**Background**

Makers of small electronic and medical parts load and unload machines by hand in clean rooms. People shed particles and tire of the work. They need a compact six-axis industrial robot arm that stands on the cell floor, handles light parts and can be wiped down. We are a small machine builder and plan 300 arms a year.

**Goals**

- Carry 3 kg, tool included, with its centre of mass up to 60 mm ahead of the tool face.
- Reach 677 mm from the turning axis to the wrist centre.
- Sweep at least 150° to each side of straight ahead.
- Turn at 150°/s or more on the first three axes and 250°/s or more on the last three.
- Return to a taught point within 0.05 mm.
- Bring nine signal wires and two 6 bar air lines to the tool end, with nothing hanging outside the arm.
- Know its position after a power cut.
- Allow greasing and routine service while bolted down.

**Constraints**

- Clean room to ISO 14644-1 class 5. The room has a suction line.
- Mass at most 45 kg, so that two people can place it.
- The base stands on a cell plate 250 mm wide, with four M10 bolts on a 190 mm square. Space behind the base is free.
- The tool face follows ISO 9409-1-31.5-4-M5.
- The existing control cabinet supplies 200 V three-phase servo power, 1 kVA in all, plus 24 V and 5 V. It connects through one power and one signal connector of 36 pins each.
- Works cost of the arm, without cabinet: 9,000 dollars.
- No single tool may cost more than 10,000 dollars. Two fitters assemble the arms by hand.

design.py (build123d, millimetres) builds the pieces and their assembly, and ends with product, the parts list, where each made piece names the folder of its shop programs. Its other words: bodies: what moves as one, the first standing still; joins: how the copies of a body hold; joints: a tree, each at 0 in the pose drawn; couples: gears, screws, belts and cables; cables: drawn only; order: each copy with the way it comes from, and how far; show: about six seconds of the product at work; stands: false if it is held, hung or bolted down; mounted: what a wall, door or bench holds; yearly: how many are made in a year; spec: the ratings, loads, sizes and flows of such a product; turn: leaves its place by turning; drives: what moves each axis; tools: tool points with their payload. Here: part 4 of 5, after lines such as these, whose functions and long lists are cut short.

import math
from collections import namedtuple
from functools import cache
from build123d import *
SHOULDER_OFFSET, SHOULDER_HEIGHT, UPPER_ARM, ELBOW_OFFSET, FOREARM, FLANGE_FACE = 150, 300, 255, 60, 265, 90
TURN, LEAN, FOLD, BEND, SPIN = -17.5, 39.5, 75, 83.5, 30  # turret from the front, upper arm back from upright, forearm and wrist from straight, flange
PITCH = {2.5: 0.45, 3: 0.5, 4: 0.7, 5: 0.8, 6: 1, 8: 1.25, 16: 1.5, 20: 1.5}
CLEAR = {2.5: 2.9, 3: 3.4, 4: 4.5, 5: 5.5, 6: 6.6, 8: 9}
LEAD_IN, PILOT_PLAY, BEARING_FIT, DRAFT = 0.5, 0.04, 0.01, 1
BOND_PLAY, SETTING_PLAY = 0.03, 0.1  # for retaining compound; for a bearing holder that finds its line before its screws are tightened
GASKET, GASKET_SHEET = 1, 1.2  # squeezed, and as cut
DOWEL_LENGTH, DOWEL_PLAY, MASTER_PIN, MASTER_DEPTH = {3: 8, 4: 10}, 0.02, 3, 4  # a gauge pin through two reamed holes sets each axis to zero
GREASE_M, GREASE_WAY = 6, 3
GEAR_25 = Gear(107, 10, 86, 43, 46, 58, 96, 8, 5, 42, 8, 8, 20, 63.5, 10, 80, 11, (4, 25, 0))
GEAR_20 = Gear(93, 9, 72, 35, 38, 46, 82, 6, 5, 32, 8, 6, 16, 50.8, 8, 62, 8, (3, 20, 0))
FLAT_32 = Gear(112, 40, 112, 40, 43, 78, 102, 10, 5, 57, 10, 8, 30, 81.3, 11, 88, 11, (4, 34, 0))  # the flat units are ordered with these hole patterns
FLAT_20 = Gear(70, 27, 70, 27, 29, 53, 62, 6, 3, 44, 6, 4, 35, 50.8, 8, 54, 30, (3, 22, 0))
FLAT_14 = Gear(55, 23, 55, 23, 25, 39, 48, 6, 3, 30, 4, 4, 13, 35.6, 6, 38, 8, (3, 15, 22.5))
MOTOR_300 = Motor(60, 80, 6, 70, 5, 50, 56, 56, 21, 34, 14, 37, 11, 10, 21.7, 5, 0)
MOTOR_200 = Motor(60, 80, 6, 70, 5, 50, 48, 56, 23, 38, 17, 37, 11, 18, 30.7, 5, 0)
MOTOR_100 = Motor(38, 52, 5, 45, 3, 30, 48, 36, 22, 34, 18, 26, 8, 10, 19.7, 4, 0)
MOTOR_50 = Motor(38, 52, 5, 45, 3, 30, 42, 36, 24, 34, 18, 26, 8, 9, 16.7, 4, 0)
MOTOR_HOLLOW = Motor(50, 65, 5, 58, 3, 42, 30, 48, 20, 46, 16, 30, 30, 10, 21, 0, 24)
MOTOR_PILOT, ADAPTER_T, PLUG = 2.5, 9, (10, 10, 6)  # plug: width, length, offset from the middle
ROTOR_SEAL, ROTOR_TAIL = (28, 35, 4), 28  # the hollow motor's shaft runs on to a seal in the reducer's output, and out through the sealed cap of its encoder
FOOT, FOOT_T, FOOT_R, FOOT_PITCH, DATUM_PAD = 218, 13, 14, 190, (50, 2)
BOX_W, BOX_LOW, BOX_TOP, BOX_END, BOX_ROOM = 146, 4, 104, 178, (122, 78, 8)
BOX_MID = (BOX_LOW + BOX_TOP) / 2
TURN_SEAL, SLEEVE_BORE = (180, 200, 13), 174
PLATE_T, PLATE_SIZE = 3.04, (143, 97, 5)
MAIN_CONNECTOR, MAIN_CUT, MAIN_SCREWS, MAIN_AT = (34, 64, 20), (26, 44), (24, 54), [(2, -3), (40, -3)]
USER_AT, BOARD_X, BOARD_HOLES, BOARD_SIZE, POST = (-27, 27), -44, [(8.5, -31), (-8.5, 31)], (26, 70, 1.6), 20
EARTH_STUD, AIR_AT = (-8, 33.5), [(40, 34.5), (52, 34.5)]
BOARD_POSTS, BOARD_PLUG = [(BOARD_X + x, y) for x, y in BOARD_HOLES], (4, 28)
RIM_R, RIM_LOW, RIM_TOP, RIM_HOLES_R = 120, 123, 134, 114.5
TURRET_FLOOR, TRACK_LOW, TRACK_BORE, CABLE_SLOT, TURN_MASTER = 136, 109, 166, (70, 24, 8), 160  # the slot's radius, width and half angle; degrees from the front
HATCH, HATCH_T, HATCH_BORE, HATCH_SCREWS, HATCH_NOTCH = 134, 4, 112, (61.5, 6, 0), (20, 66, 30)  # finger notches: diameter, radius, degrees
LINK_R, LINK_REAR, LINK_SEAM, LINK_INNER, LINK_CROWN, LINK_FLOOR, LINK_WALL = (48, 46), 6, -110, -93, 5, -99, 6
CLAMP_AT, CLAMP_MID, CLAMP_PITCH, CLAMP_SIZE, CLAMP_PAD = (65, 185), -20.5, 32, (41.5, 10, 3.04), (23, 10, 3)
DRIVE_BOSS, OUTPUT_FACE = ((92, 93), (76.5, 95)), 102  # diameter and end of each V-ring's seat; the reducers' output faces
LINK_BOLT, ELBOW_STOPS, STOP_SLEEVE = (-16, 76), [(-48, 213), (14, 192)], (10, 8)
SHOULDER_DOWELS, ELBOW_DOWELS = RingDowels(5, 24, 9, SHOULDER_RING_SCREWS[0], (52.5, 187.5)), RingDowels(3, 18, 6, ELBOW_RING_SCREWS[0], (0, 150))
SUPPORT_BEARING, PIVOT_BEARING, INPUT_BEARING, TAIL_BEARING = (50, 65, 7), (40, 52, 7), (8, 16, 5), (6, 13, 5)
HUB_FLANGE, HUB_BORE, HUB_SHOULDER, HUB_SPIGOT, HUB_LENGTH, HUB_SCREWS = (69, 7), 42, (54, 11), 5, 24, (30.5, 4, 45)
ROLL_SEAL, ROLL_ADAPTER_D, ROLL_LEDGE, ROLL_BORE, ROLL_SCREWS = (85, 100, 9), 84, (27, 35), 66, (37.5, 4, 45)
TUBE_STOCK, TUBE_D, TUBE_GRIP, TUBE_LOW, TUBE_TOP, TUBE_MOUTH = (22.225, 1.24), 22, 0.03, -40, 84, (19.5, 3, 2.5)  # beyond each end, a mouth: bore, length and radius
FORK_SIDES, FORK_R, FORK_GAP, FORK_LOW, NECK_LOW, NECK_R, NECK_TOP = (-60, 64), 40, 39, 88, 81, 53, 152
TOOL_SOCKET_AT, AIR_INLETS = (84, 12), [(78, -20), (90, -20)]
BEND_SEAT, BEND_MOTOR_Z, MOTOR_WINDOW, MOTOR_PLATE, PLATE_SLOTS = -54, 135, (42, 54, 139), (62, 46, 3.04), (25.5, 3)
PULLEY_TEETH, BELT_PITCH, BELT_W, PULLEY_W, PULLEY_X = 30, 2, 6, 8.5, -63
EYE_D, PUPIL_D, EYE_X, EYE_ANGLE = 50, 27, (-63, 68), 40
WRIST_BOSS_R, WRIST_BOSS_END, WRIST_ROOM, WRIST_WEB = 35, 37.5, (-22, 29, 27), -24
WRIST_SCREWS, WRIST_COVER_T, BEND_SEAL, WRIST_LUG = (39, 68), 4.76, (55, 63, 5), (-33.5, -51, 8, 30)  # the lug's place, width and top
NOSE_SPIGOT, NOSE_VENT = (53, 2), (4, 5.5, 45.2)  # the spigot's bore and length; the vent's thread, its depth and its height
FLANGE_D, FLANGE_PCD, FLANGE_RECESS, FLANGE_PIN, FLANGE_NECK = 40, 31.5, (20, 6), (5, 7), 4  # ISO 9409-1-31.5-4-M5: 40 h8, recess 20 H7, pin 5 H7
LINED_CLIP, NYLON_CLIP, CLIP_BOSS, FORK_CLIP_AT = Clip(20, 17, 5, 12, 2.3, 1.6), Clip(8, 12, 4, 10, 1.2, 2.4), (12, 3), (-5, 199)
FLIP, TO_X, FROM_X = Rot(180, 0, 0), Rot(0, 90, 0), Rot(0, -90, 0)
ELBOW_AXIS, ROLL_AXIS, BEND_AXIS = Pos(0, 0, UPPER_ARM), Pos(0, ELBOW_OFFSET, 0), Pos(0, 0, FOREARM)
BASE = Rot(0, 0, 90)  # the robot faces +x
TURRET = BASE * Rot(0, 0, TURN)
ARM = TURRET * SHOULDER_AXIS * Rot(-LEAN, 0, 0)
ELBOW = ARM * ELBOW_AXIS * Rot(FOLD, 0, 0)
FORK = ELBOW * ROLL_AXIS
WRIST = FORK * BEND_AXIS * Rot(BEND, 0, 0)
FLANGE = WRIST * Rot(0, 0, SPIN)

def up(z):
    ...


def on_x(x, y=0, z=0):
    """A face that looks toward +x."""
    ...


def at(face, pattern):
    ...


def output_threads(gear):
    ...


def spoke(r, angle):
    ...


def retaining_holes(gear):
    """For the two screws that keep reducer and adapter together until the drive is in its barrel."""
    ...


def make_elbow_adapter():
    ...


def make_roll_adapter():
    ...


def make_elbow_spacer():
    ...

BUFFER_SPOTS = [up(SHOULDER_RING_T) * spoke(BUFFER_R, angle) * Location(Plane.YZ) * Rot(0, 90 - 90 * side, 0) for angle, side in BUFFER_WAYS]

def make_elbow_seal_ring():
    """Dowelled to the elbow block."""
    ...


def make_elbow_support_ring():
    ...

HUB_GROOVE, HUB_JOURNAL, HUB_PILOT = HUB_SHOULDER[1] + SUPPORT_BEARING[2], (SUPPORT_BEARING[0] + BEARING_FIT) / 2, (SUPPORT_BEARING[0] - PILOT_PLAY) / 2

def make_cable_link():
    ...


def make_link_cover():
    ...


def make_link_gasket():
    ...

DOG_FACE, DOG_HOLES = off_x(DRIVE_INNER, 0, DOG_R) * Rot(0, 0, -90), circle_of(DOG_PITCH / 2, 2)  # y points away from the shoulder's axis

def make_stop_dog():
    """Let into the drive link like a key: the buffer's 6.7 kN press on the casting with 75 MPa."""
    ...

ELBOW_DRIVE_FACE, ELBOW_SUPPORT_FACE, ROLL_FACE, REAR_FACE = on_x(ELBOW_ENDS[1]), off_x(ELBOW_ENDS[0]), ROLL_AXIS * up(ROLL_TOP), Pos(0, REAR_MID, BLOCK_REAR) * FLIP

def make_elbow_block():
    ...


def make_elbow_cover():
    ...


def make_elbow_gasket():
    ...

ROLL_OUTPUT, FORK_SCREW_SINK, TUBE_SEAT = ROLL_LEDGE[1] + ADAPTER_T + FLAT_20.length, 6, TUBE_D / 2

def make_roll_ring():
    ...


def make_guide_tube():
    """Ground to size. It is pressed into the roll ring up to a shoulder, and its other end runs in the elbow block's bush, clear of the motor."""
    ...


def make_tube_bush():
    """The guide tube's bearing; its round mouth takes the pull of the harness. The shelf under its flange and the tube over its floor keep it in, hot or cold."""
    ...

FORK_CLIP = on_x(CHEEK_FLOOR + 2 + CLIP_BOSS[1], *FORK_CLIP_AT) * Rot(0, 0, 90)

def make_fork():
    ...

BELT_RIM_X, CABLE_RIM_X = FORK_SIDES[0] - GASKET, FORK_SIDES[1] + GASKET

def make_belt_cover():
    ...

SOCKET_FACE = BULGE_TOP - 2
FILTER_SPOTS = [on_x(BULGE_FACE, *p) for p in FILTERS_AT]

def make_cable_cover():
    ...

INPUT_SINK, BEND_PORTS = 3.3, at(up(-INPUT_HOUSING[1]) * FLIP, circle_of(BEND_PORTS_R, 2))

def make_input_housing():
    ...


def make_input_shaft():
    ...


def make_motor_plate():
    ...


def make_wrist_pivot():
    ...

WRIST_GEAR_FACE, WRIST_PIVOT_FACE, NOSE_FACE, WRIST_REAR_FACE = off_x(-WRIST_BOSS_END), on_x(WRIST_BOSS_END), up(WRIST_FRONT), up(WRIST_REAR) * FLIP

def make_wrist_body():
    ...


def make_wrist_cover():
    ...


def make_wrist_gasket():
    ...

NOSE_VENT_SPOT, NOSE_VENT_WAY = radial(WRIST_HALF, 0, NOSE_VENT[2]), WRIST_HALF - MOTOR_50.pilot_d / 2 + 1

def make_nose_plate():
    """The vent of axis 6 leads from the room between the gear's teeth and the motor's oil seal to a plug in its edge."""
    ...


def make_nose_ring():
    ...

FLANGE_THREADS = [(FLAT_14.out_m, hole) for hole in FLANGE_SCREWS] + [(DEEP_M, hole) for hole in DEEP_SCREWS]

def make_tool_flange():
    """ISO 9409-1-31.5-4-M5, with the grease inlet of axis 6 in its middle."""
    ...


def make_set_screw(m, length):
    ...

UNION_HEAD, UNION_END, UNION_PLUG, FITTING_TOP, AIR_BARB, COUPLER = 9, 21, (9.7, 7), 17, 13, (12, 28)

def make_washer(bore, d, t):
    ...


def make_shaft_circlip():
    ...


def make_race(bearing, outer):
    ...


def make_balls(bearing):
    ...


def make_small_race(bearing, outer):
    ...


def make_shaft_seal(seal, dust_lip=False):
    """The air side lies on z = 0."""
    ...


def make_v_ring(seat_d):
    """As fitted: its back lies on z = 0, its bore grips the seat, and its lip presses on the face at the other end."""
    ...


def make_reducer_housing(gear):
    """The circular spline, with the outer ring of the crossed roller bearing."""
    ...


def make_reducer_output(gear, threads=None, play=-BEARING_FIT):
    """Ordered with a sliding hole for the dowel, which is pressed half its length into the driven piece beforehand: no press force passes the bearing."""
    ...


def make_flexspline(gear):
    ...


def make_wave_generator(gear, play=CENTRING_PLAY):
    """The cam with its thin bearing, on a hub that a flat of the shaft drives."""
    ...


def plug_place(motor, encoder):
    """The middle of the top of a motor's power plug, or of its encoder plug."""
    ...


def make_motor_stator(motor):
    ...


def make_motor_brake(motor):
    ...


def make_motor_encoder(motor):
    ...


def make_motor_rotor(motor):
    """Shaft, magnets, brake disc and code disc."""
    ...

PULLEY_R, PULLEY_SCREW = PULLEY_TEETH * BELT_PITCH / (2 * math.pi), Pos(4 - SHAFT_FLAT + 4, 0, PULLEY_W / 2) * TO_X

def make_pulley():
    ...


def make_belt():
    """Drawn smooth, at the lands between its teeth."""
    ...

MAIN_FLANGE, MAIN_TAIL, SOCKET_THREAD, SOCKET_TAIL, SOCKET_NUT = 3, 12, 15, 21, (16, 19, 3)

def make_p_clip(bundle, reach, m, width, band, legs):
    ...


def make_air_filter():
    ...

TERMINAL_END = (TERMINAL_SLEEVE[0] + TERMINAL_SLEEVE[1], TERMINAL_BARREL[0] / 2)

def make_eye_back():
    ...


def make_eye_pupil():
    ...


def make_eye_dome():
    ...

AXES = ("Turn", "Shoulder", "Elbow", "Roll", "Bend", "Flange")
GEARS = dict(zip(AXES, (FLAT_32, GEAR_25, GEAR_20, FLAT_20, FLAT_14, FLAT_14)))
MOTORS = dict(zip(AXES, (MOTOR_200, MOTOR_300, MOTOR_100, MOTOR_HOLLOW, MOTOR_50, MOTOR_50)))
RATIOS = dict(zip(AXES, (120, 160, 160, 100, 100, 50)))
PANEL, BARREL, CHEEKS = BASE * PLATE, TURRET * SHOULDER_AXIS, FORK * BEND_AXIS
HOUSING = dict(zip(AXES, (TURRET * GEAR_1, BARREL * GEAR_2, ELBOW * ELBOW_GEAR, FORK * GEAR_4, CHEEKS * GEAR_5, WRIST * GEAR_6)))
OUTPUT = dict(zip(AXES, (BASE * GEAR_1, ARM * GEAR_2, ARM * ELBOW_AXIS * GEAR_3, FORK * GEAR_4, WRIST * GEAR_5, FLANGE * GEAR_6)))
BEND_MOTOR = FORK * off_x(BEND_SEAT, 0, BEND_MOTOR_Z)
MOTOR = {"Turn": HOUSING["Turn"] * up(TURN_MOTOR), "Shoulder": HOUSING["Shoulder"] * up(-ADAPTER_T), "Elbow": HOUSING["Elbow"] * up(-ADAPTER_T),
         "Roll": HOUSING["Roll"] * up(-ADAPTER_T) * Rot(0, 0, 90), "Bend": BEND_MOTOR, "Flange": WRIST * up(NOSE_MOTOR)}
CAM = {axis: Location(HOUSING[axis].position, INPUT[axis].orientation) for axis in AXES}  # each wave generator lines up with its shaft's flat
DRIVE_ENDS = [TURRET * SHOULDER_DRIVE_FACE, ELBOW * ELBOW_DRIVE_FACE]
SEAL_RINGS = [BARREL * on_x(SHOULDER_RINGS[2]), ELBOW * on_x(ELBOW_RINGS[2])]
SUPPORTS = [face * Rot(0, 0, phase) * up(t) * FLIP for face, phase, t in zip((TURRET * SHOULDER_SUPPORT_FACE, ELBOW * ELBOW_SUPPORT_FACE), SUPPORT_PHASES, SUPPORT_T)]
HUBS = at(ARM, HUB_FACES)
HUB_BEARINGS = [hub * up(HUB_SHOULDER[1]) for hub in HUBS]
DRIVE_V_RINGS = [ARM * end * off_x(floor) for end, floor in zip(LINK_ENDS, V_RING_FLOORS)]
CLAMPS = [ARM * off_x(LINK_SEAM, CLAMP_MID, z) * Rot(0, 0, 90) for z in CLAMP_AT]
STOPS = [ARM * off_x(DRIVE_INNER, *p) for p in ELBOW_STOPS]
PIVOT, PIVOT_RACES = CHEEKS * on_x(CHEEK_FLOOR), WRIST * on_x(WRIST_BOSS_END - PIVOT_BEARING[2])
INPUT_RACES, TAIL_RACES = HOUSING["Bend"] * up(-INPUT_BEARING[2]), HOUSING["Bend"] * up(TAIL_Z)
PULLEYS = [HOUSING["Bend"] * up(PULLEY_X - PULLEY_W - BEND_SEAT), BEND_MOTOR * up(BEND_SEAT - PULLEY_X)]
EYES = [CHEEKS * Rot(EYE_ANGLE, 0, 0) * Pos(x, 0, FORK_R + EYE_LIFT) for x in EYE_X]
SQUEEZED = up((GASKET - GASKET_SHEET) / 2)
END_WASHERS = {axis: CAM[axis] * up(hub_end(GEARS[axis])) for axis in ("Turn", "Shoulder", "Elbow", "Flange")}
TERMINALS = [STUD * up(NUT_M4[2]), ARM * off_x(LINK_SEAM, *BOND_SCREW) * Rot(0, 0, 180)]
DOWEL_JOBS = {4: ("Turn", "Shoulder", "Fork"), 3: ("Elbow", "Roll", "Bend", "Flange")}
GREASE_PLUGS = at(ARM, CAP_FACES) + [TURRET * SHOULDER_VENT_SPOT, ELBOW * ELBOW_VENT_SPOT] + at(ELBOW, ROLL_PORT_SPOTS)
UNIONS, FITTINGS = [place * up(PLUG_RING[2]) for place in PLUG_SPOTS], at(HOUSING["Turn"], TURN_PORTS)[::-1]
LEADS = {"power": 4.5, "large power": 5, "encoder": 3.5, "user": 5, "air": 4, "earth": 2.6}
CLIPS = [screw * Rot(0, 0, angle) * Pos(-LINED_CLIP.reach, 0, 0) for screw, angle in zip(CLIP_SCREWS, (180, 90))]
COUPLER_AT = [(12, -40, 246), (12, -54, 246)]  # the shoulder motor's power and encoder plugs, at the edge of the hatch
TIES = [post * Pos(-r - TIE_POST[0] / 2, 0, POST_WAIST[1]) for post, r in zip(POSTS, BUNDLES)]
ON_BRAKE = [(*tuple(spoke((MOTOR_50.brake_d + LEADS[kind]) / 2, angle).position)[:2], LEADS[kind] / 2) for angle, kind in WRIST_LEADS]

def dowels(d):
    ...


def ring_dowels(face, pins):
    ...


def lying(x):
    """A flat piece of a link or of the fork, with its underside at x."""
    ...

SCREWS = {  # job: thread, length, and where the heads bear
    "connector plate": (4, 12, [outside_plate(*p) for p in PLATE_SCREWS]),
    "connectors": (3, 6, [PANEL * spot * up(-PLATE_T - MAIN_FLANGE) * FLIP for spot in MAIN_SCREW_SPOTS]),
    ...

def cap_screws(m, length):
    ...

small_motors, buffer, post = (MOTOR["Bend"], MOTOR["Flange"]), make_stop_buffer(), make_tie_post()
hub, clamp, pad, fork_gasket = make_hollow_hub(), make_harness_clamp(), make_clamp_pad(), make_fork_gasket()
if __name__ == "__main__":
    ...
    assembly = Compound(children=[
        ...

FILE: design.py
        DRIVE_V_RINGS[0] * make_v_ring(DRIVE_BOSS[0][0]),  # Shoulder V-ring-1
        DRIVE_V_RINGS[1] * make_v_ring(DRIVE_BOSS[1][0]),  # Elbow V-ring-1
        *[place * make_washer(CLEAR[6], *STOP_SLEEVE) for place in STOPS],  # Stop sleeve
        ARM * DOG_FACE * make_stop_dog(),  # Stop dog-1
        *[place * buffer for place in at(SEAL_RINGS[0], BUFFER_SPOTS)],  # Stop buffer
        *ring_dowels(DRIVE_ENDS[0], SHOULDER_DOWELS),  # Shoulder ring dowel
        *ring_dowels(DRIVE_ENDS[1], ELBOW_DOWELS),  # Elbow ring dowel
        *dowels(4),  # Dowel 4
        *dowels(3),  # Dowel 3
        *[port * make_set_screw(GREASE_M, 6) for port in GREASE_PLUGS],  # Grease plug
        ARM * make_cable_link(),  # Cable link-1
        ARM * lying(LINK_SEAM - GASKET) * SQUEEZED * make_link_gasket(),  # Link gasket-1
        ARM * make_link_cover(),  # Link cover-1
        *[place * clamp for place in CLAMPS],  # Harness clamp
        *[place * pad for place in CLAMPS],  # Clamp pad
        *[place * hub for place in HUBS],  # Hollow hub
        *[place * make_v_ring(HUB_FLANGE[0]) for place in HUBS],  # Hub V-ring
        *[place * up(HUB_GROOVE) * make_shaft_circlip() for place in HUBS],  # Hub circlip
        *[place * make_race(SUPPORT_BEARING, False) for place in HUB_BEARINGS],  # Support bearing inner ring
        *[place * make_race(SUPPORT_BEARING, True) for place in HUB_BEARINGS],  # Support bearing outer ring
        *[place * make_balls(SUPPORT_BEARING) for place in HUB_BEARINGS],  # Support bearing balls
        ELBOW * make_elbow_block(),  # Elbow block-1
        HOUSING["Elbow"] * make_elbow_adapter(),  # Elbow adapter-1
        DRIVE_ENDS[1] * make_elbow_spacer(),  # Elbow spacer-1
        SEAL_RINGS[1] * make_elbow_seal_ring(),  # Elbow seal ring-1
        SUPPORTS[1] * make_elbow_support_ring(),  # Elbow support ring-1
        ELBOW * REAR_FACE * SQUEEZED * make_elbow_gasket(),  # Elbow gasket-1
        ELBOW * REAR_FACE * up(GASKET) * make_elbow_cover(),  # Elbow cover-1
        ELBOW * ROLL_FACE * FLIP * make_shaft_seal(ROLL_SEAL),  # Roll seal-1
        HOUSING["Roll"] * make_roll_adapter(),  # Roll adapter-1
        FORK * make_roll_ring(),  # Roll ring-1
        FORK * make_guide_tube(),  # Guide tube-1

        ELBOW * ROLL_AXIS * make_tube_bush(),  # Tube bush-1
        FORK * up(ROLL_OUTPUT - 1.5) * FLIP * make_shaft_seal(ROTOR_SEAL),  # Rotor seal-1
        FORK * make_fork(),  # Fork-1
        *[FORK * lying(x) * SQUEEZED * fork_gasket for x in (BELT_RIM_X, FORK_SIDES[1])],  # Fork gasket
        FORK * make_belt_cover(),  # Belt cover-1
        FORK * make_cable_cover(),  # Cable cover-1
        *[FORK * place * make_air_filter() for place in FILTER_SPOTS],  # Air filter
        FORK * FORK_CLIP * make_p_clip(*NYLON_CLIP),  # Fork clip-1
        BEND_MOTOR * make_motor_plate(),  # Motor plate-1
        HOUSING["Bend"] * make_input_housing(),  # Input housing-1
        HOUSING["Bend"] * make_input_shaft(),  # Input shaft-1
        INPUT_RACES * make_small_race(INPUT_BEARING, False),  # Input bearing inner ring-1
        INPUT_RACES * make_small_race(INPUT_BEARING, True),  # Input bearing outer ring-1
        TAIL_RACES * make_small_race(TAIL_BEARING, False),  # Tail bearing inner ring-1
        TAIL_RACES * make_small_race(TAIL_BEARING, True),  # Tail bearing outer ring-1
        *[place * make_pulley() for place in PULLEYS],  # Pulley
        *[place * PULLEY_SCREW * make_set_screw(3, 4) for place in PULLEYS],  # Pulley screw
        FORK * on_x(PULLEY_X - PULLEY_W / 2, 0, (FOREARM + BEND_MOTOR_Z) / 2) * make_belt(),  # Belt-1
        PIVOT * make_wrist_pivot(),  # Wrist pivot-1
        PIVOT_RACES * make_race(PIVOT_BEARING, False),  # Pivot bearing inner ring-1
        PIVOT_RACES * make_race(PIVOT_BEARING, True),  # Pivot bearing outer ring-1
        PIVOT_RACES * make_balls(PIVOT_BEARING),  # Pivot bearing balls-1
        *[eye * Rot(0, 0, 180 * k) * make_eye_back() for k, eye in enumerate(EYES)],  # Eye back
        *[eye * Pos(0, (PUPIL_D - EYE_D) / 2 + 1.5, 0) * make_eye_pupil() for eye in EYES],  # Eye pupil
        *[eye * make_eye_dome() for eye in EYES],  # Eye dome
        WRIST * make_wrist_body(),  # Wrist body-1
        WRIST * on_x(-WRIST_BOSS_END) * make_shaft_seal(BEND_SEAL),  # Bend seal-1
        WRIST * WRIST_REAR_FACE * SQUEEZED * make_wrist_gasket(),  # Wrist gasket-1
        WRIST * WRIST_REAR_FACE * up(GASKET) * make_wrist_cover(),  # Wrist cover-1
        WRIST * make_nose_plate(),  # Nose plate-1
        WRIST * NOSE_VENT_SPOT * make_set_screw(NOSE_VENT[0], 4),  # Nose plug-1
        WRIST * make_nose_ring(),  # Nose ring-1
        FLANGE * make_tool_flange(),  # Tool flange-1
        *[port * make_set_screw(5, 6) for port in [*at(HOUSING["Bend"], BEND_PORTS), FLANGE * up(FLANGE_FACE - FLANGE_RECESS[1])]],  # Wrist plug
        HOUSING["Turn"] * make_reducer_housing(FLAT_32),  # Turn reducer housing-1
        OUTPUT["Turn"] * make_reducer_output(FLAT_32),  # Turn reducer output-1
        OUTPUT["Turn"] * make_flexspline(FLAT_32),  # Turn flexspline-1
        CAM["Turn"] * make_wave_generator(FLAT_32),  # Turn wave generator-1
        HOUSING["Shoulder"] * make_reducer_housing(GEAR_25),  # Shoulder reducer housing-1
        OUTPUT["Shoulder"] * make_reducer_output(GEAR_25),  # Shoulder reducer output-1
        OUTPUT["Shoulder"] * make_flexspline(GEAR_25),  # Shoulder flexspline-1
        CAM["Shoulder"] * make_wave_generator(GEAR_25),  # Shoulder wave generator-1
        HOUSING["Elbow"] * make_reducer_housing(GEAR_20),  # Elbow reducer housing-1
        OUTPUT["Elbow"] * make_reducer_output(GEAR_20),  # Elbow reducer output-1
        OUTPUT["Elbow"] * make_flexspline(GEAR_20),  # Elbow flexspline-1
        CAM["Elbow"] * make_wave_generator(GEAR_20),  # Elbow wave generator-1
        HOUSING["Roll"] * make_reducer_housing(FLAT_20),  # Roll reducer housing-1
        OUTPUT["Roll"] * make_reducer_output(FLAT_20),  # Roll reducer output-1
        OUTPUT["Roll"] * make_flexspline(FLAT_20),  # Roll flexspline-1
        CAM["Roll"] * make_wave_generator(FLAT_20, BOND_PLAY),  # Roll wave generator-1
        HOUSING["Bend"] * make_reducer_housing(FLAT_14),  # Bend reducer housing-1
        OUTPUT["Bend"] * make_reducer_output(FLAT_14, play=BEARING_FIT),  # Bend reducer output-1
        OUTPUT["Bend"] * make_flexspline(FLAT_14),  # Bend flexspline-1
        CAM["Bend"] * make_wave_generator(FLAT_14, BOND_PLAY),  # Bend wave generator-1
        HOUSING["Flange"] * make_reducer_housing(FLAT_14),  # Flange reducer housing-1
        OUTPUT["Flange"] * make_reducer_output(FLAT_14, FLANGE_THREADS),  # Flange reducer output-1
        OUTPUT["Flange"] * make_flexspline(FLAT_14),  # Flange flexspline-1
        CAM["Flange"] * make_wave_generator(FLAT_14),  # Flange wave generator-1
        MOTOR["Turn"] * make_motor_stator(MOTOR_200),  # Turn motor stator-1
        MOTOR["Turn"] * make_motor_rotor(MOTOR_200),  # Turn motor rotor-1
        MOTOR["Turn"] * make_motor_brake(MOTOR_200),  # Turn motor brake-1
        MOTOR["Turn"] * make_motor_encoder(MOTOR_200),  # Turn motor encoder-1
        MOTOR["Shoulder"] * make_motor_stator(MOTOR_300),  # Shoulder motor stator-1
        MOTOR["Shoulder"] * make_motor_rotor(MOTOR_300),  # Shoulder motor rotor-1
        MOTOR["Shoulder"] * make_motor_brake(MOTOR_300),  # Shoulder motor brake-1
        MOTOR["Shoulder"] * make_motor_encoder(MOTOR_300),  # Shoulder motor encoder-1
        MOTOR["Elbow"] * make_motor_stator(MOTOR_100),  # Elbow motor stator-1
        MOTOR["Elbow"] * make_motor_rotor(MOTOR_100),  # Elbow motor rotor-1
        MOTOR["Elbow"] * make_motor_brake(MOTOR_100),  # Elbow motor brake-1
        MOTOR["Elbow"] * make_motor_encoder(MOTOR_100),  # Elbow motor encoder-1
        MOTOR["Roll"] * make_motor_stator(MOTOR_HOLLOW),  # Roll motor stator-1
        MOTOR["Roll"] * make_motor_rotor(MOTOR_HOLLOW),  # Roll motor rotor-1
        MOTOR["Roll"] * make_motor_brake(MOTOR_HOLLOW),  # Roll motor brake-1
        MOTOR["Roll"] * make_motor_encoder(MOTOR_HOLLOW),  # Roll motor encoder-1
        *[place * make_motor_stator(MOTOR_50) for place in small_motors],  # Small motor stator
        *[place * make_motor_rotor(MOTOR_50) for place in small_motors],  # Small motor rotor
        *[place * make_motor_brake(MOTOR_50) for place in small_motors],  # Small motor brake
        *[place * make_motor_encoder(MOTOR_50) for place in small_motors],  # Small motor encoder
        *[END_WASHERS[axis] * make_washer(5.3, 15, 1) for axis in ("Turn", "Shoulder")],  # Cam washer M5
        *[END_WASHERS[axis] * make_washer(4.3, 12, 1) for axis in ("Elbow", "Flange")],  # Cam washer M4
        *cap_screws(2.5, 10),  # Screw M2.5x10
        *cap_screws(3, 6),  # Screw M3x6
        *cap_screws(3, 8),  # Screw M3x8
        *cap_screws(3, 10),  # Screw M3x10
        *cap_screws(3, 12),  # Screw M3x12
        *cap_screws(3, 16),  # Screw M3x16
        *cap_screws(3, 25),  # Screw M3x25
        *cap_screws(3, 30),  # Screw M3x30
        *cap_screws(4, 8),  # Screw M4x8
        *cap_screws(4, 10),  # Screw M4x10
        *cap_screws(4, 12),  # Screw M4x12
        *cap_screws(4, 16),  # Screw M4x16
        *cap_screws(5, 6),  # Screw M5x6
        *cap_screws(5, 10),  # Screw M5x10
        *cap_screws(5, 12),  # Screw M5x12
        *cap_screws(5, 16),  # Screw M5x16
        *cap_screws(5, 25),  # Screw M5x25
        *cap_screws(5, 30),  # Screw M5x30
        *cap_screws(5, 50),  # Screw M5x50
        *cap_screws(6, 8),  # Screw M6x8
        *cap_screws(6, 10),  # Screw M6x10
        *cap_screws(6, 16),  # Screw M6x16
        *cap_screws(6, 20),  # Screw M6x20
        *cap_screws(8, 20),  # Screw M8x20
        *cap_screws(8, 25),  # Screw M8x25
    ])


# ================================================================ harness
def spot(frame):
    return [round(v, 3) for v in frame.position]


def way(frame, x=0, y=0, z=0):
    return [round(v, 6) for v in (frame * Pos(x, y, z)).position - frame.position]


def course(frame, corners, radius):
    """Even steps along a line with rounded corners, as (point, heading)."""
    points = [(frame * Pos(*corner)).position for corner in corners]
    pieces, reached = [], points[0]
    for before, corner, after in zip(points, points[1:], points[2:]):
        back, on = (before - corner).normalized(), (after - corner).normalized()
        half = math.radians(180 - back.get_angle(on)) / 2
        start, middle, end = corner + back * radius * math.tan(half), corner + (back + on).normalized() * radius * (1 / math.cos(half) - 1), corner + on * radius * math.tan(half)
        pieces += [Edge.make_line(reached, start), Edge.make_three_point_arc(start, middle, end)]
        reached = end
    line = Wire([*pieces, Edge.make_line(reached, points[-1])])
    steps = max(1, round(line.length / CABLE_STEP))
    return [(line @ (k / steps), line % (k / steps)) for k in range(steps + 1)]


def trunk(before, body, frame, corners, radius=0, across=None):
    """A stretch of the bundle, as (body, point, the way across it, the way through it); it twists evenly to end "across" that way."""
    side, steps, sides = before[-1][2] if before else Vector(way(frame, x=1)), course(frame, corners, radius), []
    for _, heading in steps:
        side = (side - heading * side.dot(heading)).normalized()
        sides.append(side)
    twist = side.get_signed_angle(Vector(way(frame, *across)), heading) if across else 0
    sides = [side.rotate(Axis((0, 0, 0), heading), twist * k / (len(steps) - 1)) for k, (side, (_, heading)) in enumerate(zip(sides, steps))]
    return [(body, point, side, heading.cross(side)) for side, (point, heading) in zip(sides, steps)]


def lay(stations, first, last=None):
    """One cable's points along a stretch, where it goes over from one lane to another."""
    points = []
    for k, (body, point, across, through) in enumerate(stations):
        share = (1 - math.cos(math.pi * k / (len(stations) - 1))) / 2
        u, v = (a + (b - a) * share for a, b in zip(first, last or first))
        points.append((body, point + across * u + through * v))
    return points


def lead(body, frame, start, heading, run, corners, d, bend=3):
    """A cable's own end: straight on from the bundle, then round its corners."""
    x, y, z = (frame.inverse() * Pos(start)).position
    first = Vector(x, y, z) + Vector(heading) * run
    return [(body, point) for point, _ in course(frame, [(x, y, z), tuple(first), *corners], bend * d)[1:]]


def round_pedestal(angle, z, r=CABLE_SLOT[0] + 3):
    return tuple((up(z) * spoke(r, angle)).position)


def down_web(x, r):
    """A point in the turret's web, r from the shoulder axis."""
    return x, r * math.sin(math.radians(WEB_SLOPE)) - SHOULDER_OFFSET, SHOULDER_HEIGHT - r * math.cos(math.radians(WEB_SLOPE))


def plug_of(axis, encoder, frame, x=0, z=0):
    """A point at a motor's plug, in a link's frame."""
    return tuple((frame.inverse() * MOTOR[axis] * Pos(plug_place(MOTORS[axis], encoder)) * Pos(x, 0, z)).position)


def seen_from(frame, place):
    return tuple((frame.inverse() * place).position)


CABLE_STEP, WEB_SLOPE, LOOP_HIGH, LOOP_END, LINK_LANE, GUARD = 8, 42, 84, -195, -103.7, (10.6, 1.2, 6)  # the guard's radius, wire and first step
LOOP_LOW, CHEEK_LANE = FOOT_T + GUARD[0] + GUARD[1], FORK_CLIP.position.X + NYLON_CLIP.bundle / 2 + NYLON_CLIP.band
SLOT_Y = -CABLE_SLOT[0]
BASE_EYE, TURRET_EYE = (seen_from(frame, clip * up(LINED_CLIP.bundle / 2 + LINED_CLIP.band)) for frame, clip in zip((BASE, TURRET), CLIPS))
ELBOW_TIE, FORK_TIE = (seen_from(frame, tie)[:2] for frame, tie in zip((ELBOW, FORK), TIES))
LOOP = trunk([], "base", BASE, [*[(BASE_EYE[0], BASE_EYE[1] + y, BASE_EYE[2]) for y in (6, -20)], *[round_pedestal(a, LOOP_LOW) for a in range(45, LOOP_END - 1, -30)],
                                *[round_pedestal(a, LOOP_HIGH) for a in (LOOP_END, LOOP_END + 30, LOOP_END + 55)], *[round_pedestal(TURN - 90, z, -SLOT_Y) for z in (LOOP_HIGH, RIM_LOW - 8)]], 26)
FLOOR = trunk(LOOP, "turret", TURRET, [(0, SLOT_Y, RIM_LOW), (0, SLOT_Y, 150), (*TURRET_EYE[:2], 188), TURRET_EYE], 26, (0, -1, 0))
WEB_RUN = trunk(FLOOR, "turret", TURRET, [(*TURRET_EYE[:2], 214), (*TURRET_EYE[:2], 234), (-22, -96, 243), down_web(-28, 43)], 24, (0, -0.74, -0.67))[:-2]
BARREL_RUN = trunk(WEB_RUN, "turret", TURRET, [down_web(-27, 52), down_web(-28, 43), down_web(-71, 0), down_web(-82, 0)], 22, (0, -0.74, -0.67))
SHOULDER_RUN = trunk(BARREL_RUN, "upper arm", ARM, [(-88, 0, 0), (-118, 0, 0), (LINK_LANE, CLAMP_MID, 48), (LINK_LANE, CLAMP_MID, 60)], 22, (0, -1, 0))
LINK_RUN = trunk(SHOULDER_RUN, "upper arm", ARM, [(LINK_LANE, CLAMP_MID, 68), (LINK_LANE, CLAMP_MID, 205), (LINK_LANE - 3, 0, UPPER_ARM), (-80, 0, UPPER_ARM)], 22)
HUB_RUN = trunk(LINK_RUN, "elbow block", ELBOW, [(-72, 0, 0), (-41, 0, 0), (-41, 21, 0)], 19, (0, 0, 1))
ELBOW_RUN = trunk(HUB_RUN, "elbow block", ELBOW, [(-40.5, 27, 0), (*ELBOW_TIE, 0), (*ELBOW_TIE, -30)], 24, (0, 1, 0))
TUBE_RUN = trunk(ELBOW_RUN, "elbow block", ELBOW, [(*ELBOW_TIE, -36), (*ELBOW_TIE, -58), (0, ELBOW_OFFSET, -58), (0, ELBOW_OFFSET, TUBE_LOW + 1)], 18, (0, 1, 0))
NECK_RUN = trunk(TUBE_RUN, "fork", FORK, [(0, 0, TUBE_TOP), (0, 0, 103), (*FORK_TIE, 103), (*FORK_TIE, 126)], 18)
CHEEK_RUN = trunk(NECK_RUN, "fork", FORK, [(*FORK_TIE, 133), (*FORK_TIE, 140), (CHEEK_LANE, FORK_CLIP_AT[0], 158), (CHEEK_LANE, FORK_CLIP_AT[0], 168)], 20, (0, 1, 0))
CLIP_RUN = trunk(CHEEK_RUN, "fork", FORK, [(CHEEK_LANE, FORK_CLIP_AT[0], z) for z in (173, FORK_CLIP_AT[1] - 6)])
PIVOT_RUN = trunk(CLIP_RUN, "fork", FORK, [*[(CHEEK_LANE, FORK_CLIP_AT[0], FORK_CLIP_AT[1] + z) for z in (1, 14)], (CHEEK_LANE, 0, FOREARM - 25), (CHEEK_LANE, 0, FOREARM), (39, 0, FOREARM)], 16)
LANES = {  # where each lead lies: in the round bundle of axis 1, flat from shoulder to elbow, at the elbow's tie, in the guide tube, and in the fork's clip
    ("Turn", "power"): [(5.3, 5.2)],
    ("Turn", "encoder"): [(2, 7.9)],
    ("Shoulder", "power"): [(-5.1, 5.4)],
    ("Shoulder", "encoder"): [(-1.6, 8)],
    ("link", "earth"): [(-5, -6.6), (-6.4, -3.3)],
    ("Elbow", "power"): [(-7.2, -2.6), (-9.3, -1.2), (-4.6, -4.5)],
    ("Elbow", "encoder"): [(-7.9, 2), (-9.8, 2.8), (-6.8, -1.1)],
    ("Roll", "power"): [(6.8, -3.4), (9.3, -2.3), (3.8, -5.1)],
    ("Roll", "encoder"): [(8, 1.7), (9.8, 2.8), (6.8, -1.2)],
    ("Bend", "power"): [(0.3, -1), (2.4, 2.4), (2.6, 5.9), (2.3, 3.9)],
    ("Bend", "encoder"): [(-0.8, 3.2), (-1.7, 2.8), (-2, 6.1), (-2, 4.3)],
    ("Flange", "power"): [(-4, 0.7), (-5.8, 2.3), (-5, 2.7), (-4.4, 0.8), (0, 1.75)],
    ("Flange", "encoder"): [(4.4, -6.8), (5.2, -2.8), (2.9, -1.2), (3.5, -3.5), (0, -2.25)],
    ("tool", "user"): [(0.1, -7.2), (0.9, -2.1), (-0.2, 1.9), (0.2, -0.5)],
    (0, "air"): [(-3, -3.8), (-3.6, -1.4), (-0.6, -2.7), (-3.3, -3.4)],
    (1, "air"): [(4.4, 0.2), (6.5, 0.9), (4.8, 2.2), (4.7, 0.3)],
}


def base_end(goal, kind):
    """Where a lead ends on the connector plate, as x, z and how far its terminal stands in."""
    if kind == "user":
        return *USER_AT, SOCKET_TAIL
    if kind == "air":
        return *AIR_AT[goal], AIR_BARB
    x, z = MAIN_AT[kind == "encoder"]
    return x, z + (-19 if kind == "earth" else 5.7 * (AXES.index(goal) - 2.5)), MAIN_TAIL


def cable_points(goal, kind, d):
    lanes, encoder, (x, z, tail) = LANES[goal, kind], kind == "encoder", base_end(goal, kind)
    points, back = lay(LOOP, lanes[0]), BOX_END + GASKET + PLATE_T - tail
    points = lead("base", BASE, points[0][1], (0, 1, 0), 13, [(x, back - 13, BOX_MID + z), (x, back, BOX_MID + z)], d)[::-1] + points + lay(FLOOR, lanes[0])
    if goal == "Turn":
        end = plug_of(goal, encoder, TURRET)
        return points + lead("turret", TURRET, points[-1][1], (0, 0, 1), 25, [(56, -50 - 8 * (not encoder), 233), (56 + 6 * encoder, *end[1:]), end], d)
    if goal == "Shoulder":
        return points + lead("turret", TURRET, points[-1][1], (0, 0, 1), 12, [(-9, *COUPLER_AT[encoder][1:]), COUPLER_AT[encoder]], d)
    points += lay(WEB_RUN[:4], lanes[0]) + lay(WEB_RUN[4:], *lanes[:2]) + lay(BARREL_RUN + SHOULDER_RUN + LINK_RUN[:1], lanes[1])
    if kind == "earth":
        x, y, z = seen_from(ARM, TERMINALS[1] * Pos(TERMINAL_END[0], 0, TERMINAL_END[1]))
        return points + lead("upper arm", ARM, points[-1][1], (0, 0, 1), 7, [(x, y, z - 6), (x, y, z)], d)
    points += lay(LINK_RUN[1:] + HUB_RUN, lanes[1]) + lay(ELBOW_RUN[:-1], *lanes[1:3]) + lay(ELBOW_RUN[-1:] + TUBE_RUN[:1], lanes[2])
    if goal == "Elbow":
        corners = [plug_of(goal, encoder, ELBOW, x) for x in (15, 0)] if encoder else [(-5, 38, -50), plug_of(goal, encoder, ELBOW, 17), plug_of(goal, encoder, ELBOW)]
        return points + lead("elbow block", ELBOW, points[-1][1], (0, 0, -1), 17, corners, d)
    if goal == "Roll":
        end = plug_of(goal, encoder, ELBOW, -2, -PLUG[1] / 2)
        return points + lead("elbow block", ELBOW, points[-1][1], (0, 0, -1), 17, [(*end[:2], -53), end], d)
    points += lay(TUBE_RUN[1:], *lanes[2:4]) + lay(NECK_RUN, lanes[3])
    if goal == "Bend":
        end = plug_of(goal, encoder, FORK, -2, -PLUG[1] / 2)
        return points + lead("fork", FORK, points[-1][1], (0, 0, 1), 9, [(FORK_TIE[0] - 4, *end[1:]), end], d)
    points += lay(CHEEK_RUN, lanes[3])
    if goal != "Flange":
        (x, y), tail = (TOOL_SOCKET_AT, SOCKET_TAIL) if kind == "user" else (AIR_INLETS[goal], AIR_BARB)
        return points + lead("fork", FORK, points[-1][1], (0, 0, 1), 8, [(x, y, SOCKET_FACE - tail - 25), (x, y, SOCKET_FACE - tail)], d)
    points += lay(CLIP_RUN, *lanes[3:]) + lay(PIVOT_RUN, lanes[4])
    end, (down, middle, back) = plug_of(goal, encoder, WRIST, -3, (encoder - 0.5) * PLUG[1]), (circle[:2] for circle in ON_BRAKE)
    corners = [(*middle, -12), (*middle, end[2])] if encoder else [(*down, -10), (*down, -56), (*back, -56), (*back, end[2])]
    return points + lead("wrist", WRIST, points[-1][1], (-1, 0, 0), 14 if encoder else 8, corners, d)


def cable(points, d, finish):
    places = [point for _, point in points]
    headings = [(places[min(k + 1, len(places) - 1)] - places[max(k - 1, 0)]).normalized() for k in range(len(places))]
    return {"d": d, "finish": finish, "through": [[body, [round(v, 2) for v in point], [round(v, 3) for v in heading]] for (body, point), heading in zip(points, headings)]}


def coil(stations, r, per_station=6, per_turn=8):
    """The points of an open spring that is wound round a stretch of the bundle."""
    points = []
    for k in range((len(stations) - 1) * per_station):
        (body, start, across, through), end = stations[k // per_station], stations[k // per_station + 1][1]
        angle = 2 * math.pi * k / per_turn
        points.append((body, start + (end - start) * (k % per_station / per_station) + (across * math.cos(angle) + through * math.sin(angle)) * r))
    return points


# Supply: the amplifiers, the brake outputs and the stop circuit's two contactors are in the controller's cabinet; the stop button opens the contactors and the brakes fall in.
#   200 V three-phase from three two-channel amplifiers (1 and 4, 2 and 5, 3 and 6), 1 kVA, on the power connector (10 A a pin): U, V, W and earth for each motor.
#     Axis 1: 200 W, 2.1 A, 6.5 A peak, and axis 2: 300 W, 2.8 A, 8.5 A peak, 0.5 mm2.  Axes 3 and 4: 100 W, 0.9 A, 2.8 A peak, and axes 5 and 6: 50 W, 0.6 A, 2 A peak, 0.3 mm2.
#   24 V, 1.8 A from the servo interface's six brake outputs, on the power connector: one pair in each motor's power cable (0.3 A a brake).
#   5 V, 0.6 A from the servo interface, on the signal connector: supply, data and battery pairs in each shielded encoder cable, to the interface's six serial inputs.
#   3.6 V, 0.12 mA from the cell on the battery board: its lead feeds the battery pairs at the signal connector.
#   24 V, 1.5 A from the user's equipment: twelve cores from the socket on the base to the socket on the fork, nine of them for the tool.
#   The controller's earth cable goes under the M8 bolt on the foot, and the connector plate has a stud of its own. Each motor's earth core bonds its link;
#   the upper arm has no motor, and gets a lead of its own. The fuses are in the cabinet. There are no other sensors, and no fan.
#   Two air hoses of 4 x 2.5 for 6 bar run with the leads from the connector plate to the fork.
#   Each lead is a sleeve of loose, twistable cores with a latched plug that passes every bore on its way; it is drawn as one round cable
COLOURS = {"power": "orange", "encoder": "black", "user": "grey", "air": "blue", "earth": "green and yellow"}
CABLES = []
for goal, kind in LANES:
    d = LEADS["large power" if kind == "power" and goal in AXES[:2] else kind]
    CABLES.append(cable(cable_points(goal, kind, d), d, f"{COLOURS[kind]} rubber"))
for encoder, ((x, y, z), kind, d) in enumerate(zip(COUPLER_AT, ("power", "encoder"), (LEADS["large power"], LEADS["encoder"]))):  # the shoulder motor's own leads, from its couplers
    end = plug_of("Shoulder", encoder, TURRET, -3, PLUG[1] / 2)
    turn = [(53, y, z), (53, -80, z - 8), (0, -88, z - 12), (-12, -130, z), (-15, *end[1:])] if encoder else [(62, y, z), (62, -82, z), (18, -92, z), (18, *end[1:])]
    CABLES.append(cable([("turret", point) for point, _ in course(TURRET, [(x + COUPLER[1], y, z), *turn, end], 3 * d)], d, f"{COLOURS[kind]} rubber"))
for offset, finish in zip((-1.25, 1.25), ("red rubber", "black rubber")):  # the battery's two leads
    x, y, tail = BOARD_X + BOARD_PLUG[0] + offset, BOARD_PLUG[1], MAIN_TAIL - PLATE_T
    corners = [(x, y, POST + BOARD_SIZE[2]), (x, y, POST + 25), (MAIN_AT[1][0] + offset, MAIN_AT[1][1] + 18, POST + 25 - 2 * offset), (MAIN_AT[1][0] + offset, MAIN_AT[1][1] + 18, tail)]
    CABLES.append(cable([("base", point) for point, _ in course(PANEL, corners, 10)], 1.4, finish))
x, y, z = seen_from(PANEL, TERMINALS[0] * Pos(TERMINAL_END[0], 0, TERMINAL_END[1]))
corners = [(x, y, z), (x + 20, y, z), (x + 20, y, 30), (MAIN_AT[0][0], MAIN_AT[0][1] + 19, 30), (MAIN_AT[0][0], MAIN_AT[0][1] + 19, MAIN_TAIL - PLATE_T)]
CABLES.append(cable([("base", point) for point, _ in course(PANEL, corners, 9)], LEADS["earth"], f"{COLOURS['earth']} rubber"))  # from the earth stud to the earth cores at the power connector
CABLES.append(cable(coil((LOOP + FLOOR[:2])[GUARD[2]:], GUARD[0]), GUARD[1], "steel"))  # the spring that guards the loop round axis 1, up into the turret's floor
for union, fitting in zip(UNIONS, FITTINGS):  # the grease tubes of axis 1
    start, end = seen_from(TURRET, union * up(-UNION_END)), seen_from(TURRET, fitting * up(FITTING_TOP))
    corners = [start, (start[0] + 14, *start[1:]), (end[0] - 36, end[1], start[2]), (*end[:2], start[2]), end]
    CABLES.append(cable([("turret", point) for point, _ in course(TURRET, corners, 18)], 6, "white plastic"))


# ================================================================ product
def screws(*jobs):
    """The copies that do these jobs."""
    count, names = {}, []
    for job, (m, length, places) in SCREWS.items():
        first = count.get((m, length), 0)
        count[m, length] = first + len(places)
        names += [f"Screw M{m}x{length}-{first + k + 1}" for k in range(len(places)) if job in jobs]
    return names


def one(*pieces, n=1):
    return [f"{piece}-{n}" for piece in pieces]


def both(*pieces):
    return one(*pieces) + one(*pieces, n=2)


MOTOR_NAMES = dict(zip(AXES, (("Turn", 1), ("Shoulder", 1), ("Elbow", 1), ("Roll", 1), ("Small", 1), ("Small", 2))))
ADAPTERS = {"Turn": "Turn adapter-1", "Shoulder": "Shoulder adapter-1", "Elbow": "Elbow adapter-1", "Roll": "Roll adapter-1", "Bend": "Motor plate-1", "Flange": "Nose plate-1"}
WASHERS = {"Turn": "Cam washer M5-1", "Shoulder": "Cam washer M5-2", "Elbow": "Cam washer M4-1", "Flange": "Cam washer M4-2"}
MOTOR_PARTS, REDUCER_PARTS = ("stator", "brake", "encoder", "rotor"), ("reducer housing", "reducer output", "flexspline", "wave generator")


def motor_of(axis, parts=MOTOR_PARTS):
    size, n = MOTOR_NAMES[axis]
    return [f"{size} motor {part}-{n}" for part in parts]


def reducer_of(axis, parts=REDUCER_PARTS):
    return [f"{axis} {part}-1" for part in parts]


def fixed_side(axis):
    return [*motor_of(axis, MOTOR_PARTS[:3]), ADAPTERS[axis], f"{axis} reducer housing-1", *screws(f"{axis} motor", f"{axis} housing", f"{axis} retaining")]


DOWEL_NAMES = {job: f"Dowel {d}-{k + 1}" for d, jobs in DOWEL_JOBS.items() for k, job in enumerate(jobs)}


def output_side(axis):
    return [*reducer_of(axis, REDUCER_PARTS[1:3]), DOWEL_NAMES[axis], *screws(f"{axis} output")]


def rotor_side(axis):
    return [*motor_of(axis, ["rotor"]), f"{axis} wave generator-1", *([WASHERS[axis]] if axis in WASHERS else []), *screws(f"{axis} cam")]


def thread(d, place, depth, male=False, pitch=None):
    return {"male": male, "d": d, "pitch": pitch or PITCH[d], "from": spot(place), "to": spot(place * up(-depth))}

def made(name, material, finish):
    return {name: {"folder": name.lower().replace(" ", "_"), "material": material, "finish": finish}}


def bought(name, what, material, finish, grams, **more):
    return {name: {"bought": what, "material": material, "finish": finish, "grams": grams, **more}}


CAST, BAR, SHEET, STEEL, STAINLESS, PLATE_STEEL, RUBBER = "aluminium A356", "aluminium 6061-T6", "aluminium 5052-H32", "steel C45", "stainless steel 303", "stainless steel 304", "rubber NBR"
WHITE, BRIGHT, BLACK = "white paint", "stainless steel", "blackened steel"
PIECES = {}
# The drawings ask for every edge of the laser-cut pieces to be broken by 0.3 after cutting; the model shows them sharp
for material, finish, names in (
        (CAST, WHITE, ("Base", "Turret", "Drive link", "Cable link", "Link cover", "Elbow block", "Fork", "Belt cover", "Cable cover", "Wrist body")),
        (BAR, WHITE, ("Turret hatch", "Shoulder spacer", "Elbow spacer", "Shoulder cap", "Elbow cap")),
        (SHEET, WHITE, ("Elbow cover", "Wrist cover")),
        (STAINLESS, BRIGHT, ("Suction port", "Shoulder seal ring", "Elbow seal ring", "Shoulder support ring", "Elbow support ring", "Roll ring", "Nose plate", "Tool flange", "Tie post", "Stop dog")),
        ("aluminium 1050-H14", "aluminium", ("Stop buffer",)),
        (BAR, "black anodised aluminium", ("Elbow adapter", "Roll adapter", "Input housing", "Nose ring")),
        (STEEL, BLACK, ("Turn adapter", "Shoulder adapter", "Hollow hub", "Wrist pivot")),
        ("mild steel S235", WHITE, ("Stop finger",)),
        ("stainless steel 420", "ground steel", ("Seal sleeve",)),
        ("acetal (POM)", "white plastic", ("Tube bush",)),
        (STEEL, "steel", ("Input shaft",)),
        (PLATE_STEEL, BRIGHT, ("Connector plate", "Harness clamp", "Motor plate", "Guide tube", "Base bracket", "Turret bracket")),
        (RUBBER, "black rubber", ("Plate gasket", "Clamp pad")),
        (RUBBER, "#d6d1bd rubber", ("Hatch gasket", "Link gasket", "Elbow gasket", "Fork gasket", "Wrist gasket")),
        ("FR4", "green plastic", ("Battery board",))):
    for name in names:
        PIECES |= made(name, material, finish)

for axis, size, torque, grams in zip(AXES, ("32 flat", 25, 20, "20 flat and hollow", "14 flat", "14 flat"), (96, 87, 40, 28, 5.4, 3.7), (2400, 1500, 980, 550, 350, 350)):
    gear = GEARS[axis]
    tapped_holes = {"reducer output": [thread(m, up(gear.length) * hole, 2 * gear.out_m) for m, hole in (FLANGE_THREADS if axis == "Flange" else output_threads(gear))],
                    "reducer housing": [thread(4, up(gear.flange_t) * hole, gear.flange_t) for hole in retaining_holes(gear) if gear.flange_d > gear.body_d]}
    for part, share, finish in zip(REDUCER_PARTS, (0.62, 0.19, 0.04, 0.15), (BRIGHT, BRIGHT, "steel", BLACK)):
        PIECES |= bought(f"{axis} {part}", f"strain wave reducer with crossed roller bearing, size {size}, {RATIOS[axis]} to 1, {torque} N m", "alloy steel 42CrMo4", finish, round(share * grams), threads=tapped_holes.get(part, []))

for size, motor, rating, grams in (("Turn", MOTOR_200, "200 W, 0.64 N m", 1600), ("Shoulder", MOTOR_300, "300 W, 0.95 N m, flying leads", 1750), ("Elbow", MOTOR_100, "100 W, 0.32 N m, 6000 rpm", 750),
                                   ("Roll", MOTOR_HOLLOW, "100 W, 0.32 N m, hollow shaft", 780), ("Small", MOTOR_50, "50 W, 0.16 N m", 640)):
    shares = (0.39, 0.2, 0.03, 0.38) if motor.bore else (0.5, 0.24, 0.03, 0.23)
    for part, share, material, finish in zip(MOTOR_PARTS, shares, ("steel", "steel", "PA6-GF30", "steel"), ("black paint", BLACK, "red plastic", "steel")):
        end_thread = [thread(motor.end_m, up(motor.shaft), 10)] if part == "rotor" and motor.end_m else []
        PIECES |= bought(f"{size} motor {part}", f"AC servo motor 200 V {rating}, with oil seal, 24 V brake and absolute encoder", material, finish, round(share * grams), threads=end_thread)

for name, number, bearing, grams in (("Support", 61810, SUPPORT_BEARING, 51), ("Pivot", 61808, PIVOT_BEARING, 33)):
    for part, share in (("outer ring", 0.46), ("inner ring", 0.4), ("balls", 0.14)):
        PIECES |= bought(f"{name} bearing {part}", "sealed thin section ball bearing {}-2RS, {} x {} x {}".format(number, *bearing), "bearing steel", "ground steel", round(share * grams, 1))
for name, number in (("Input", 688), ("Tail", 686)):
    PIECES |= {f"{name} bearing {ring} ring": {"bought": f"BEARING {number}"} for ring in ("inner", "outer")}  # the sealed kind, 2RS
for name, seal, kind, grams in (("Turn", TURN_SEAL, "AS", 135), ("Roll", ROLL_SEAL, "A", 45), ("Rotor", ROTOR_SEAL, "A", 3), ("Bend", BEND_SEAL, "A", 7)):  # grease is packed between the turn seal's two lips
    PIECES |= bought(f"{name} seal", "rotary shaft seal {} x {} x {}, type {}, nbr".format(*seal, kind), "rubber", "black rubber", grams)
for name, size, grams in (("Shoulder", 90, 13), ("Elbow", 75, 11), ("Hub", 70, 10)):
    PIECES |= bought(f"{name} V-ring", f"V-ring seal V-{size}A, for shafts of {size - 2} to {size + 3}, nbr", "rubber", "black rubber", grams)
# Cap screws are class 12.9. Every screw and plug goes in with thread locker, which also seals the threads that run through a wall;
# metal faces that close a grease room or the arm's inside get liquid gasket. Neither is listed as a piece
for m, length, _ in SCREWS.values():
    PIECES[f"Screw M{m}x{length}"] = {"bought": f"ISO4762 M{m}x{length}", "finish": "nickel"}
for name, what in (("Hatch screw", "ISO7380 M4x10"), ("Earth bolt", "ISO4017 M8x12"), ("Earth washer", "ISO7089 M8"), ("Earth nut", "ISO4032 M4"), ("Grease plug", "ISO4026 M6x6"), ("Wrist plug", "ISO4026 M5x6"), ("Pulley screw", "ISO4026 M3x4"),
                   *[(f"Dowel {d}", f"ISO2338 {d}x{length}") for d, length in DOWEL_LENGTH.items()], ("Nose plug", "ISO4026 M4x4"),
                   ("Shoulder ring dowel", "ISO2338 {}x{}".format(*SHOULDER_DOWELS)), ("Elbow ring dowel", "ISO2338 {}x{}".format(*ELBOW_DOWELS))):
    PIECES[name] = {"bought": what, "finish": BRIGHT}
for name, finish, material, grams in (("Eye back", "white plastic", "PS", 2.3), ("Eye pupil", "black plastic", "PS", 0.9), ("Eye dome", "clear", "PET", 1.3)):
    PIECES |= bought(name, "self-adhesive wiggle eye 50", material, finish, grams)
PIECES |= bought("Cam washer M5", "large or penny washer ISO7093 M5, 15 x 1, zinc steel", "mild steel", "zinc steel", 1.2)
PIECES |= bought("Cam washer M4", "large or penny washer ISO7093 M4, 12 x 1, zinc steel", "mild steel", "zinc steel", 0.8)
PIECES |= bought("Hub circlip", "shaft circlip DIN 471 50 x 2, groove 47 x 2.15", "spring steel", BLACK, 9.8)
PIECES |= bought("Stop sleeve", "round spacer M6 x 8, outside 10, stainless", PLATE_STEEL, BRIGHT, 2.8)
PIECES |= bought("Grease union", "bulkhead union M16x1.5, hexagon 17, R1/8 port to 6 mm tube", "mild steel S235", "nickel", 35,
                 threads=[thread(16, up(0), 12, True), thread(UNION_PLUG[0], up(UNION_HEAD), UNION_PLUG[1] + 1.5, pitch=0.907)])
PIECES |= bought("Union plug", "taper plug DIN 906 R1/8, hexagon socket", "mild steel S235", "nickel", 3, threads=[thread(UNION_PLUG[0], up(0), UNION_PLUG[1], True, 0.907)])
PIECES |= bought("Tube fitting", "push-in fitting M6, 6 mm tube, straight, for grease", "brass", "nickel", 7, threads=[thread(GREASE_M, up(0), 5, True)])
PIECES |= bought("Air union", "bulkhead hose union M5, hexagon 8, barb for 4 x 2.5 hose, 10 bar", "brass", "nickel", 2.5, threads=[thread(5, up(0), 6, True)])
PIECES |= bought("Power coupler", "latched in-line plug and socket, 6 poles, 250 V, 10 A", "PA66", "black plastic", 5)
PIECES |= bought("Encoder coupler", "latched in-line plug and socket, 6 poles and shield, 30 V", "PA66", "black plastic", 5)
PIECES |= bought("Plug ring", "flat sealing ring DIN 7603 16 x 20 x 1.5, aluminium, for M16", "aluminium", "aluminium", 0.5)
PIECES |= bought("Cell holder", "holder for one 2/3A cell, 17 x 34, with pegs and solder pins for a circuit board", "PA66", "black plastic", 6)
PIECES |= bought("Battery cell", "lithium cell 3.6 V, size 2/3A, 17 x 34", "steel", "blue plastic", 16)
PIECES |= bought("Standoff", "threaded pillar M3 x 20, brass", "brass", "brass", 3.5, threads=[thread(3, up(POST), POST)])
PIECES |= bought("Power inlet", "power inlet connector, 36 pins, key A, 250 V, 10 A", "PBT-GF30", "dark grey plastic", 55)
PIECES |= bought("Signal connector", "signal and 5 V supply inlet connector, 36 pins, key B", "PBT-GF30", "dark grey plastic", 55)
PIECES |= bought("Harness clip", "P-clip 20 mm, band 12 wide, rubber-lined steel, M5", "mild steel", "black rubber", 10)
PIECES |= bought("Fork clip", "nylon P-clip 8 mm, 10 wide, M4, black", "pa6", "black plastic", 0.7)
for name, grams in (("Elbow tie", 0.9), ("Fork tie", 0.8), ("Wrist tie", 1.3)):
    PIECES |= bought(name, "nylon cable tie, 4.8 wide, 200 long, 220 N, drawn tight and cut flush", "pa66", "natural white nylon", grams)
for name, material, finish, grams in (("Earth terminal", "copper, tinned", "tin", 0.74), ("Terminal sleeve", "pvc", "blue plastic", 0.09)):
    PIECES |= bought(name, "crimp ring terminal M4, blue, 1.5-2.5 mm2", material, finish, grams)
PIECES |= bought("Air filter", "sintered stainless breather filter M5, hexagon 8", PLATE_STEEL, BRIGHT, 2, threads=[thread(5, up(0), 4, True)])
PIECES |= bought("User socket", "M12 panel socket, 12 contacts, M16 x 1.5 body, latched plug at its back, 30 V, 1.5 A", "brass", "nickel", 22, threads=[thread(16, up(0), SOCKET_THREAD, True)])
PIECES |= bought("Socket nut", "lock nut M16 x 1.5, 19 across flats, brass", "brass", "nickel", 2.8, threads=[thread(16, up(SOCKET_NUT[2]), SOCKET_NUT[2])])
PIECES |= bought("Pulley", "timing pulley GT2, 30 teeth, 6 mm belt, bore 8, without hub", "aluminium 6061", "aluminium", 5, threads=[thread(3, PULLEY_SCREW * up(1), 4.5)])
PIECES |= bought("Belt", "timing belt round-tooth 2 mm, 6 wide, endless, 320 long, 160 teeth", "rubber", "black rubber", 2.4, flexible=True)

PLUGS = [f"Grease plug-{k + 1}" for k in range(len(GREASE_PLUGS))]
BODIES = {  # a bearing's balls are listed with its outer ring
    "base": ["Base-1", *output_side("Turn")],
    "turret": [*one("Turret", "Seal sleeve", "Hatch gasket", "Turret hatch", "Shoulder spacer", "Shoulder seal ring", "Shoulder support ring", "Support bearing outer ring", "Support bearing balls"),
               *both("Plug ring", "Grease union", "Union plug", "Tube fitting", "Shoulder ring dowel", "Stop buffer"), *one("Turret bracket", "Power coupler", "Encoder coupler"), "Harness clip-2", PLUGS[2],
               *[f"Hatch screw-{k + 1}" for k in range(HATCH_SCREWS[1])], *fixed_side("Turn"), *fixed_side("Shoulder"), *screws("Turn adapter", "Turn stop", "turret bracket", "turret clip", "Shoulder ring", "buffers", "Shoulder support")],
    "upper arm": [*one("Drive link", "Stop dog", "Shoulder cap", "Elbow cap", "Shoulder V-ring", "Elbow V-ring", "Cable link", "Link gasket", "Link cover"), *output_side("Shoulder"), *output_side("Elbow"), *PLUGS[:2],
                  *both("Stop sleeve", "Harness clamp", "Clamp pad", "Hollow hub", "Hub V-ring", "Hub circlip", "Support bearing inner ring"), *one("Earth terminal", "Terminal sleeve", n=2),
                  *screws("stop dog", "link bolt", "Elbow stops", "caps", "hubs", "clamps", "bond", "link cover")],
    "elbow block": [*one("Elbow block", "Elbow spacer", "Elbow seal ring", "Elbow support ring", "Elbow gasket", "Elbow cover", "Roll seal", "Tube bush", "Tie post", "Elbow tie"), *one("Support bearing outer ring", "Support bearing balls", n=2),
                    *both("Elbow ring dowel"), *fixed_side("Elbow"), *fixed_side("Roll"), *PLUGS[3:], *screws("Elbow ring", "Elbow support", "Roll adapter", "elbow cover")],
    "fork": [*one("Fork", "Roll ring", "Guide tube", "Rotor seal", "Belt cover", "Cable cover", "Input housing", "Input bearing outer ring", "Belt", "Wrist pivot", "Pivot bearing inner ring", "Fork clip", "Fork tie"),
             *one("User socket", "Tie post", n=2), "Air union-3", "Air union-4", DOWEL_NAMES["Fork"], *both("Fork gasket", "Air filter", "Wrist plug", "Eye back", "Eye pupil", "Eye dome"),
             *output_side("Roll"), *fixed_side("Bend"), *screws("fork", "motor plate", "input housing", "pivot", "fork clip", "belt cover", "cable cover")],
    "wrist": [*one("Wrist body", "Bend seal", "Wrist gasket", "Wrist cover", "Wrist tie", "Nose ring", "Nose plug", "Pivot bearing outer ring", "Pivot bearing balls", "Tail bearing outer ring"), *output_side("Bend"), *fixed_side("Flange"), *screws("nose", "wrist cover")],
    "tool flange": ["Tool flange-1", "Wrist plug-3", *output_side("Flange"), *screws("Flange deep")],
    **{f"{axis.lower()} rotor": rotor_side(axis) for axis in AXES if axis != "Bend"},
    "bend input": one("Input shaft", "Bend wave generator", "Input bearing inner ring", "Tail bearing inner ring", "Pulley", "Pulley screw"),
    "bend rotor": [*motor_of("Bend", ["rotor"]), *one("Pulley", "Pulley screw", n=2)],
}

DOWELLED = dict(zip(AXES, one("Base", "Drive link", "Drive link", "Roll ring", "Wrist body", "Tool flange")))
JOINS = [[a, b, "press"] for a, b in (
    ("Turn seal-1", "Base-1"), ("Roll seal-1", "Elbow block-1"), ("Bend seal-1", "Wrist body-1"), ("Rotor seal-1", "Roll reducer output-1"),
    *[(DOWEL_NAMES[axis], DOWELLED[axis]) for axis in AXES], (DOWEL_NAMES["Fork"], "Roll ring-1"), ("Guide tube-1", "Roll ring-1"), ("Tube bush-1", "Elbow block-1"),
    *[(copy, "Turret-1") for copy in both("Shoulder ring dowel")], *[(copy, "Elbow block-1") for copy in both("Elbow ring dowel")],
    ("Support bearing outer ring-1", "Shoulder support ring-1"), ("Support bearing outer ring-2", "Elbow support ring-1"), ("Pivot bearing outer ring-1", "Wrist body-1"),
    *[(f"Support bearing inner ring-{n}", f"Hollow hub-{n}") for n in (1, 2)],
    ("Input bearing outer ring-1", "Input housing-1"), ("Input bearing inner ring-1", "Input shaft-1"), ("Tail bearing inner ring-1", "Input shaft-1"))]
JOINS += [[f"{ring}-{n}", seat_of, "press"] for ring, n, seat_of in (
    ("Shoulder V-ring", 1, "Drive link-1"), ("Elbow V-ring", 1, "Drive link-1"), ("Hub V-ring", 1, "Hollow hub-1"), ("Hub V-ring", 2, "Hollow hub-2"))]  # stretched on
JOINS += [[a, b, "glue"] for a, b in (("Bend wave generator-1", "Input shaft-1"), ("Roll wave generator-1", "Roll motor rotor-1"), ("Seal sleeve-1", "Turret-1"),
                                       ("Tie post-1", "Elbow block-1"), ("Tie post-2", "Fork-1"))]  # retaining compound; flats turn the cams
JOINS += [[f"Eye back-{n}", "Fork-1", "glue"] for n in (1, 2)] + [[f"Clamp pad-{n}", f"Harness clamp-{n}", "glue"] for n in (1, 2)]
JOINS += [[f"Hub circlip-{n}", f"Hollow hub-{n}", "snap"] for n in (1, 2)]
JOINS += [["Cell holder-1", "Battery board-1", "glue"], ["Battery cell-1", "Cell holder-1", "snap"]]  # the holder is soldered
TIED = {"Elbow tie-1": "Tie post-1", "Fork tie-1": "Tie post-2", "Wrist tie-1": "Small motor brake-2"}
JOINS += [[tie, post, "tie"] for tie, post in TIED.items()]

CHAIN = ("base", "turret", "upper arm", "elbow block", "fork", "wrist", "tool flange")
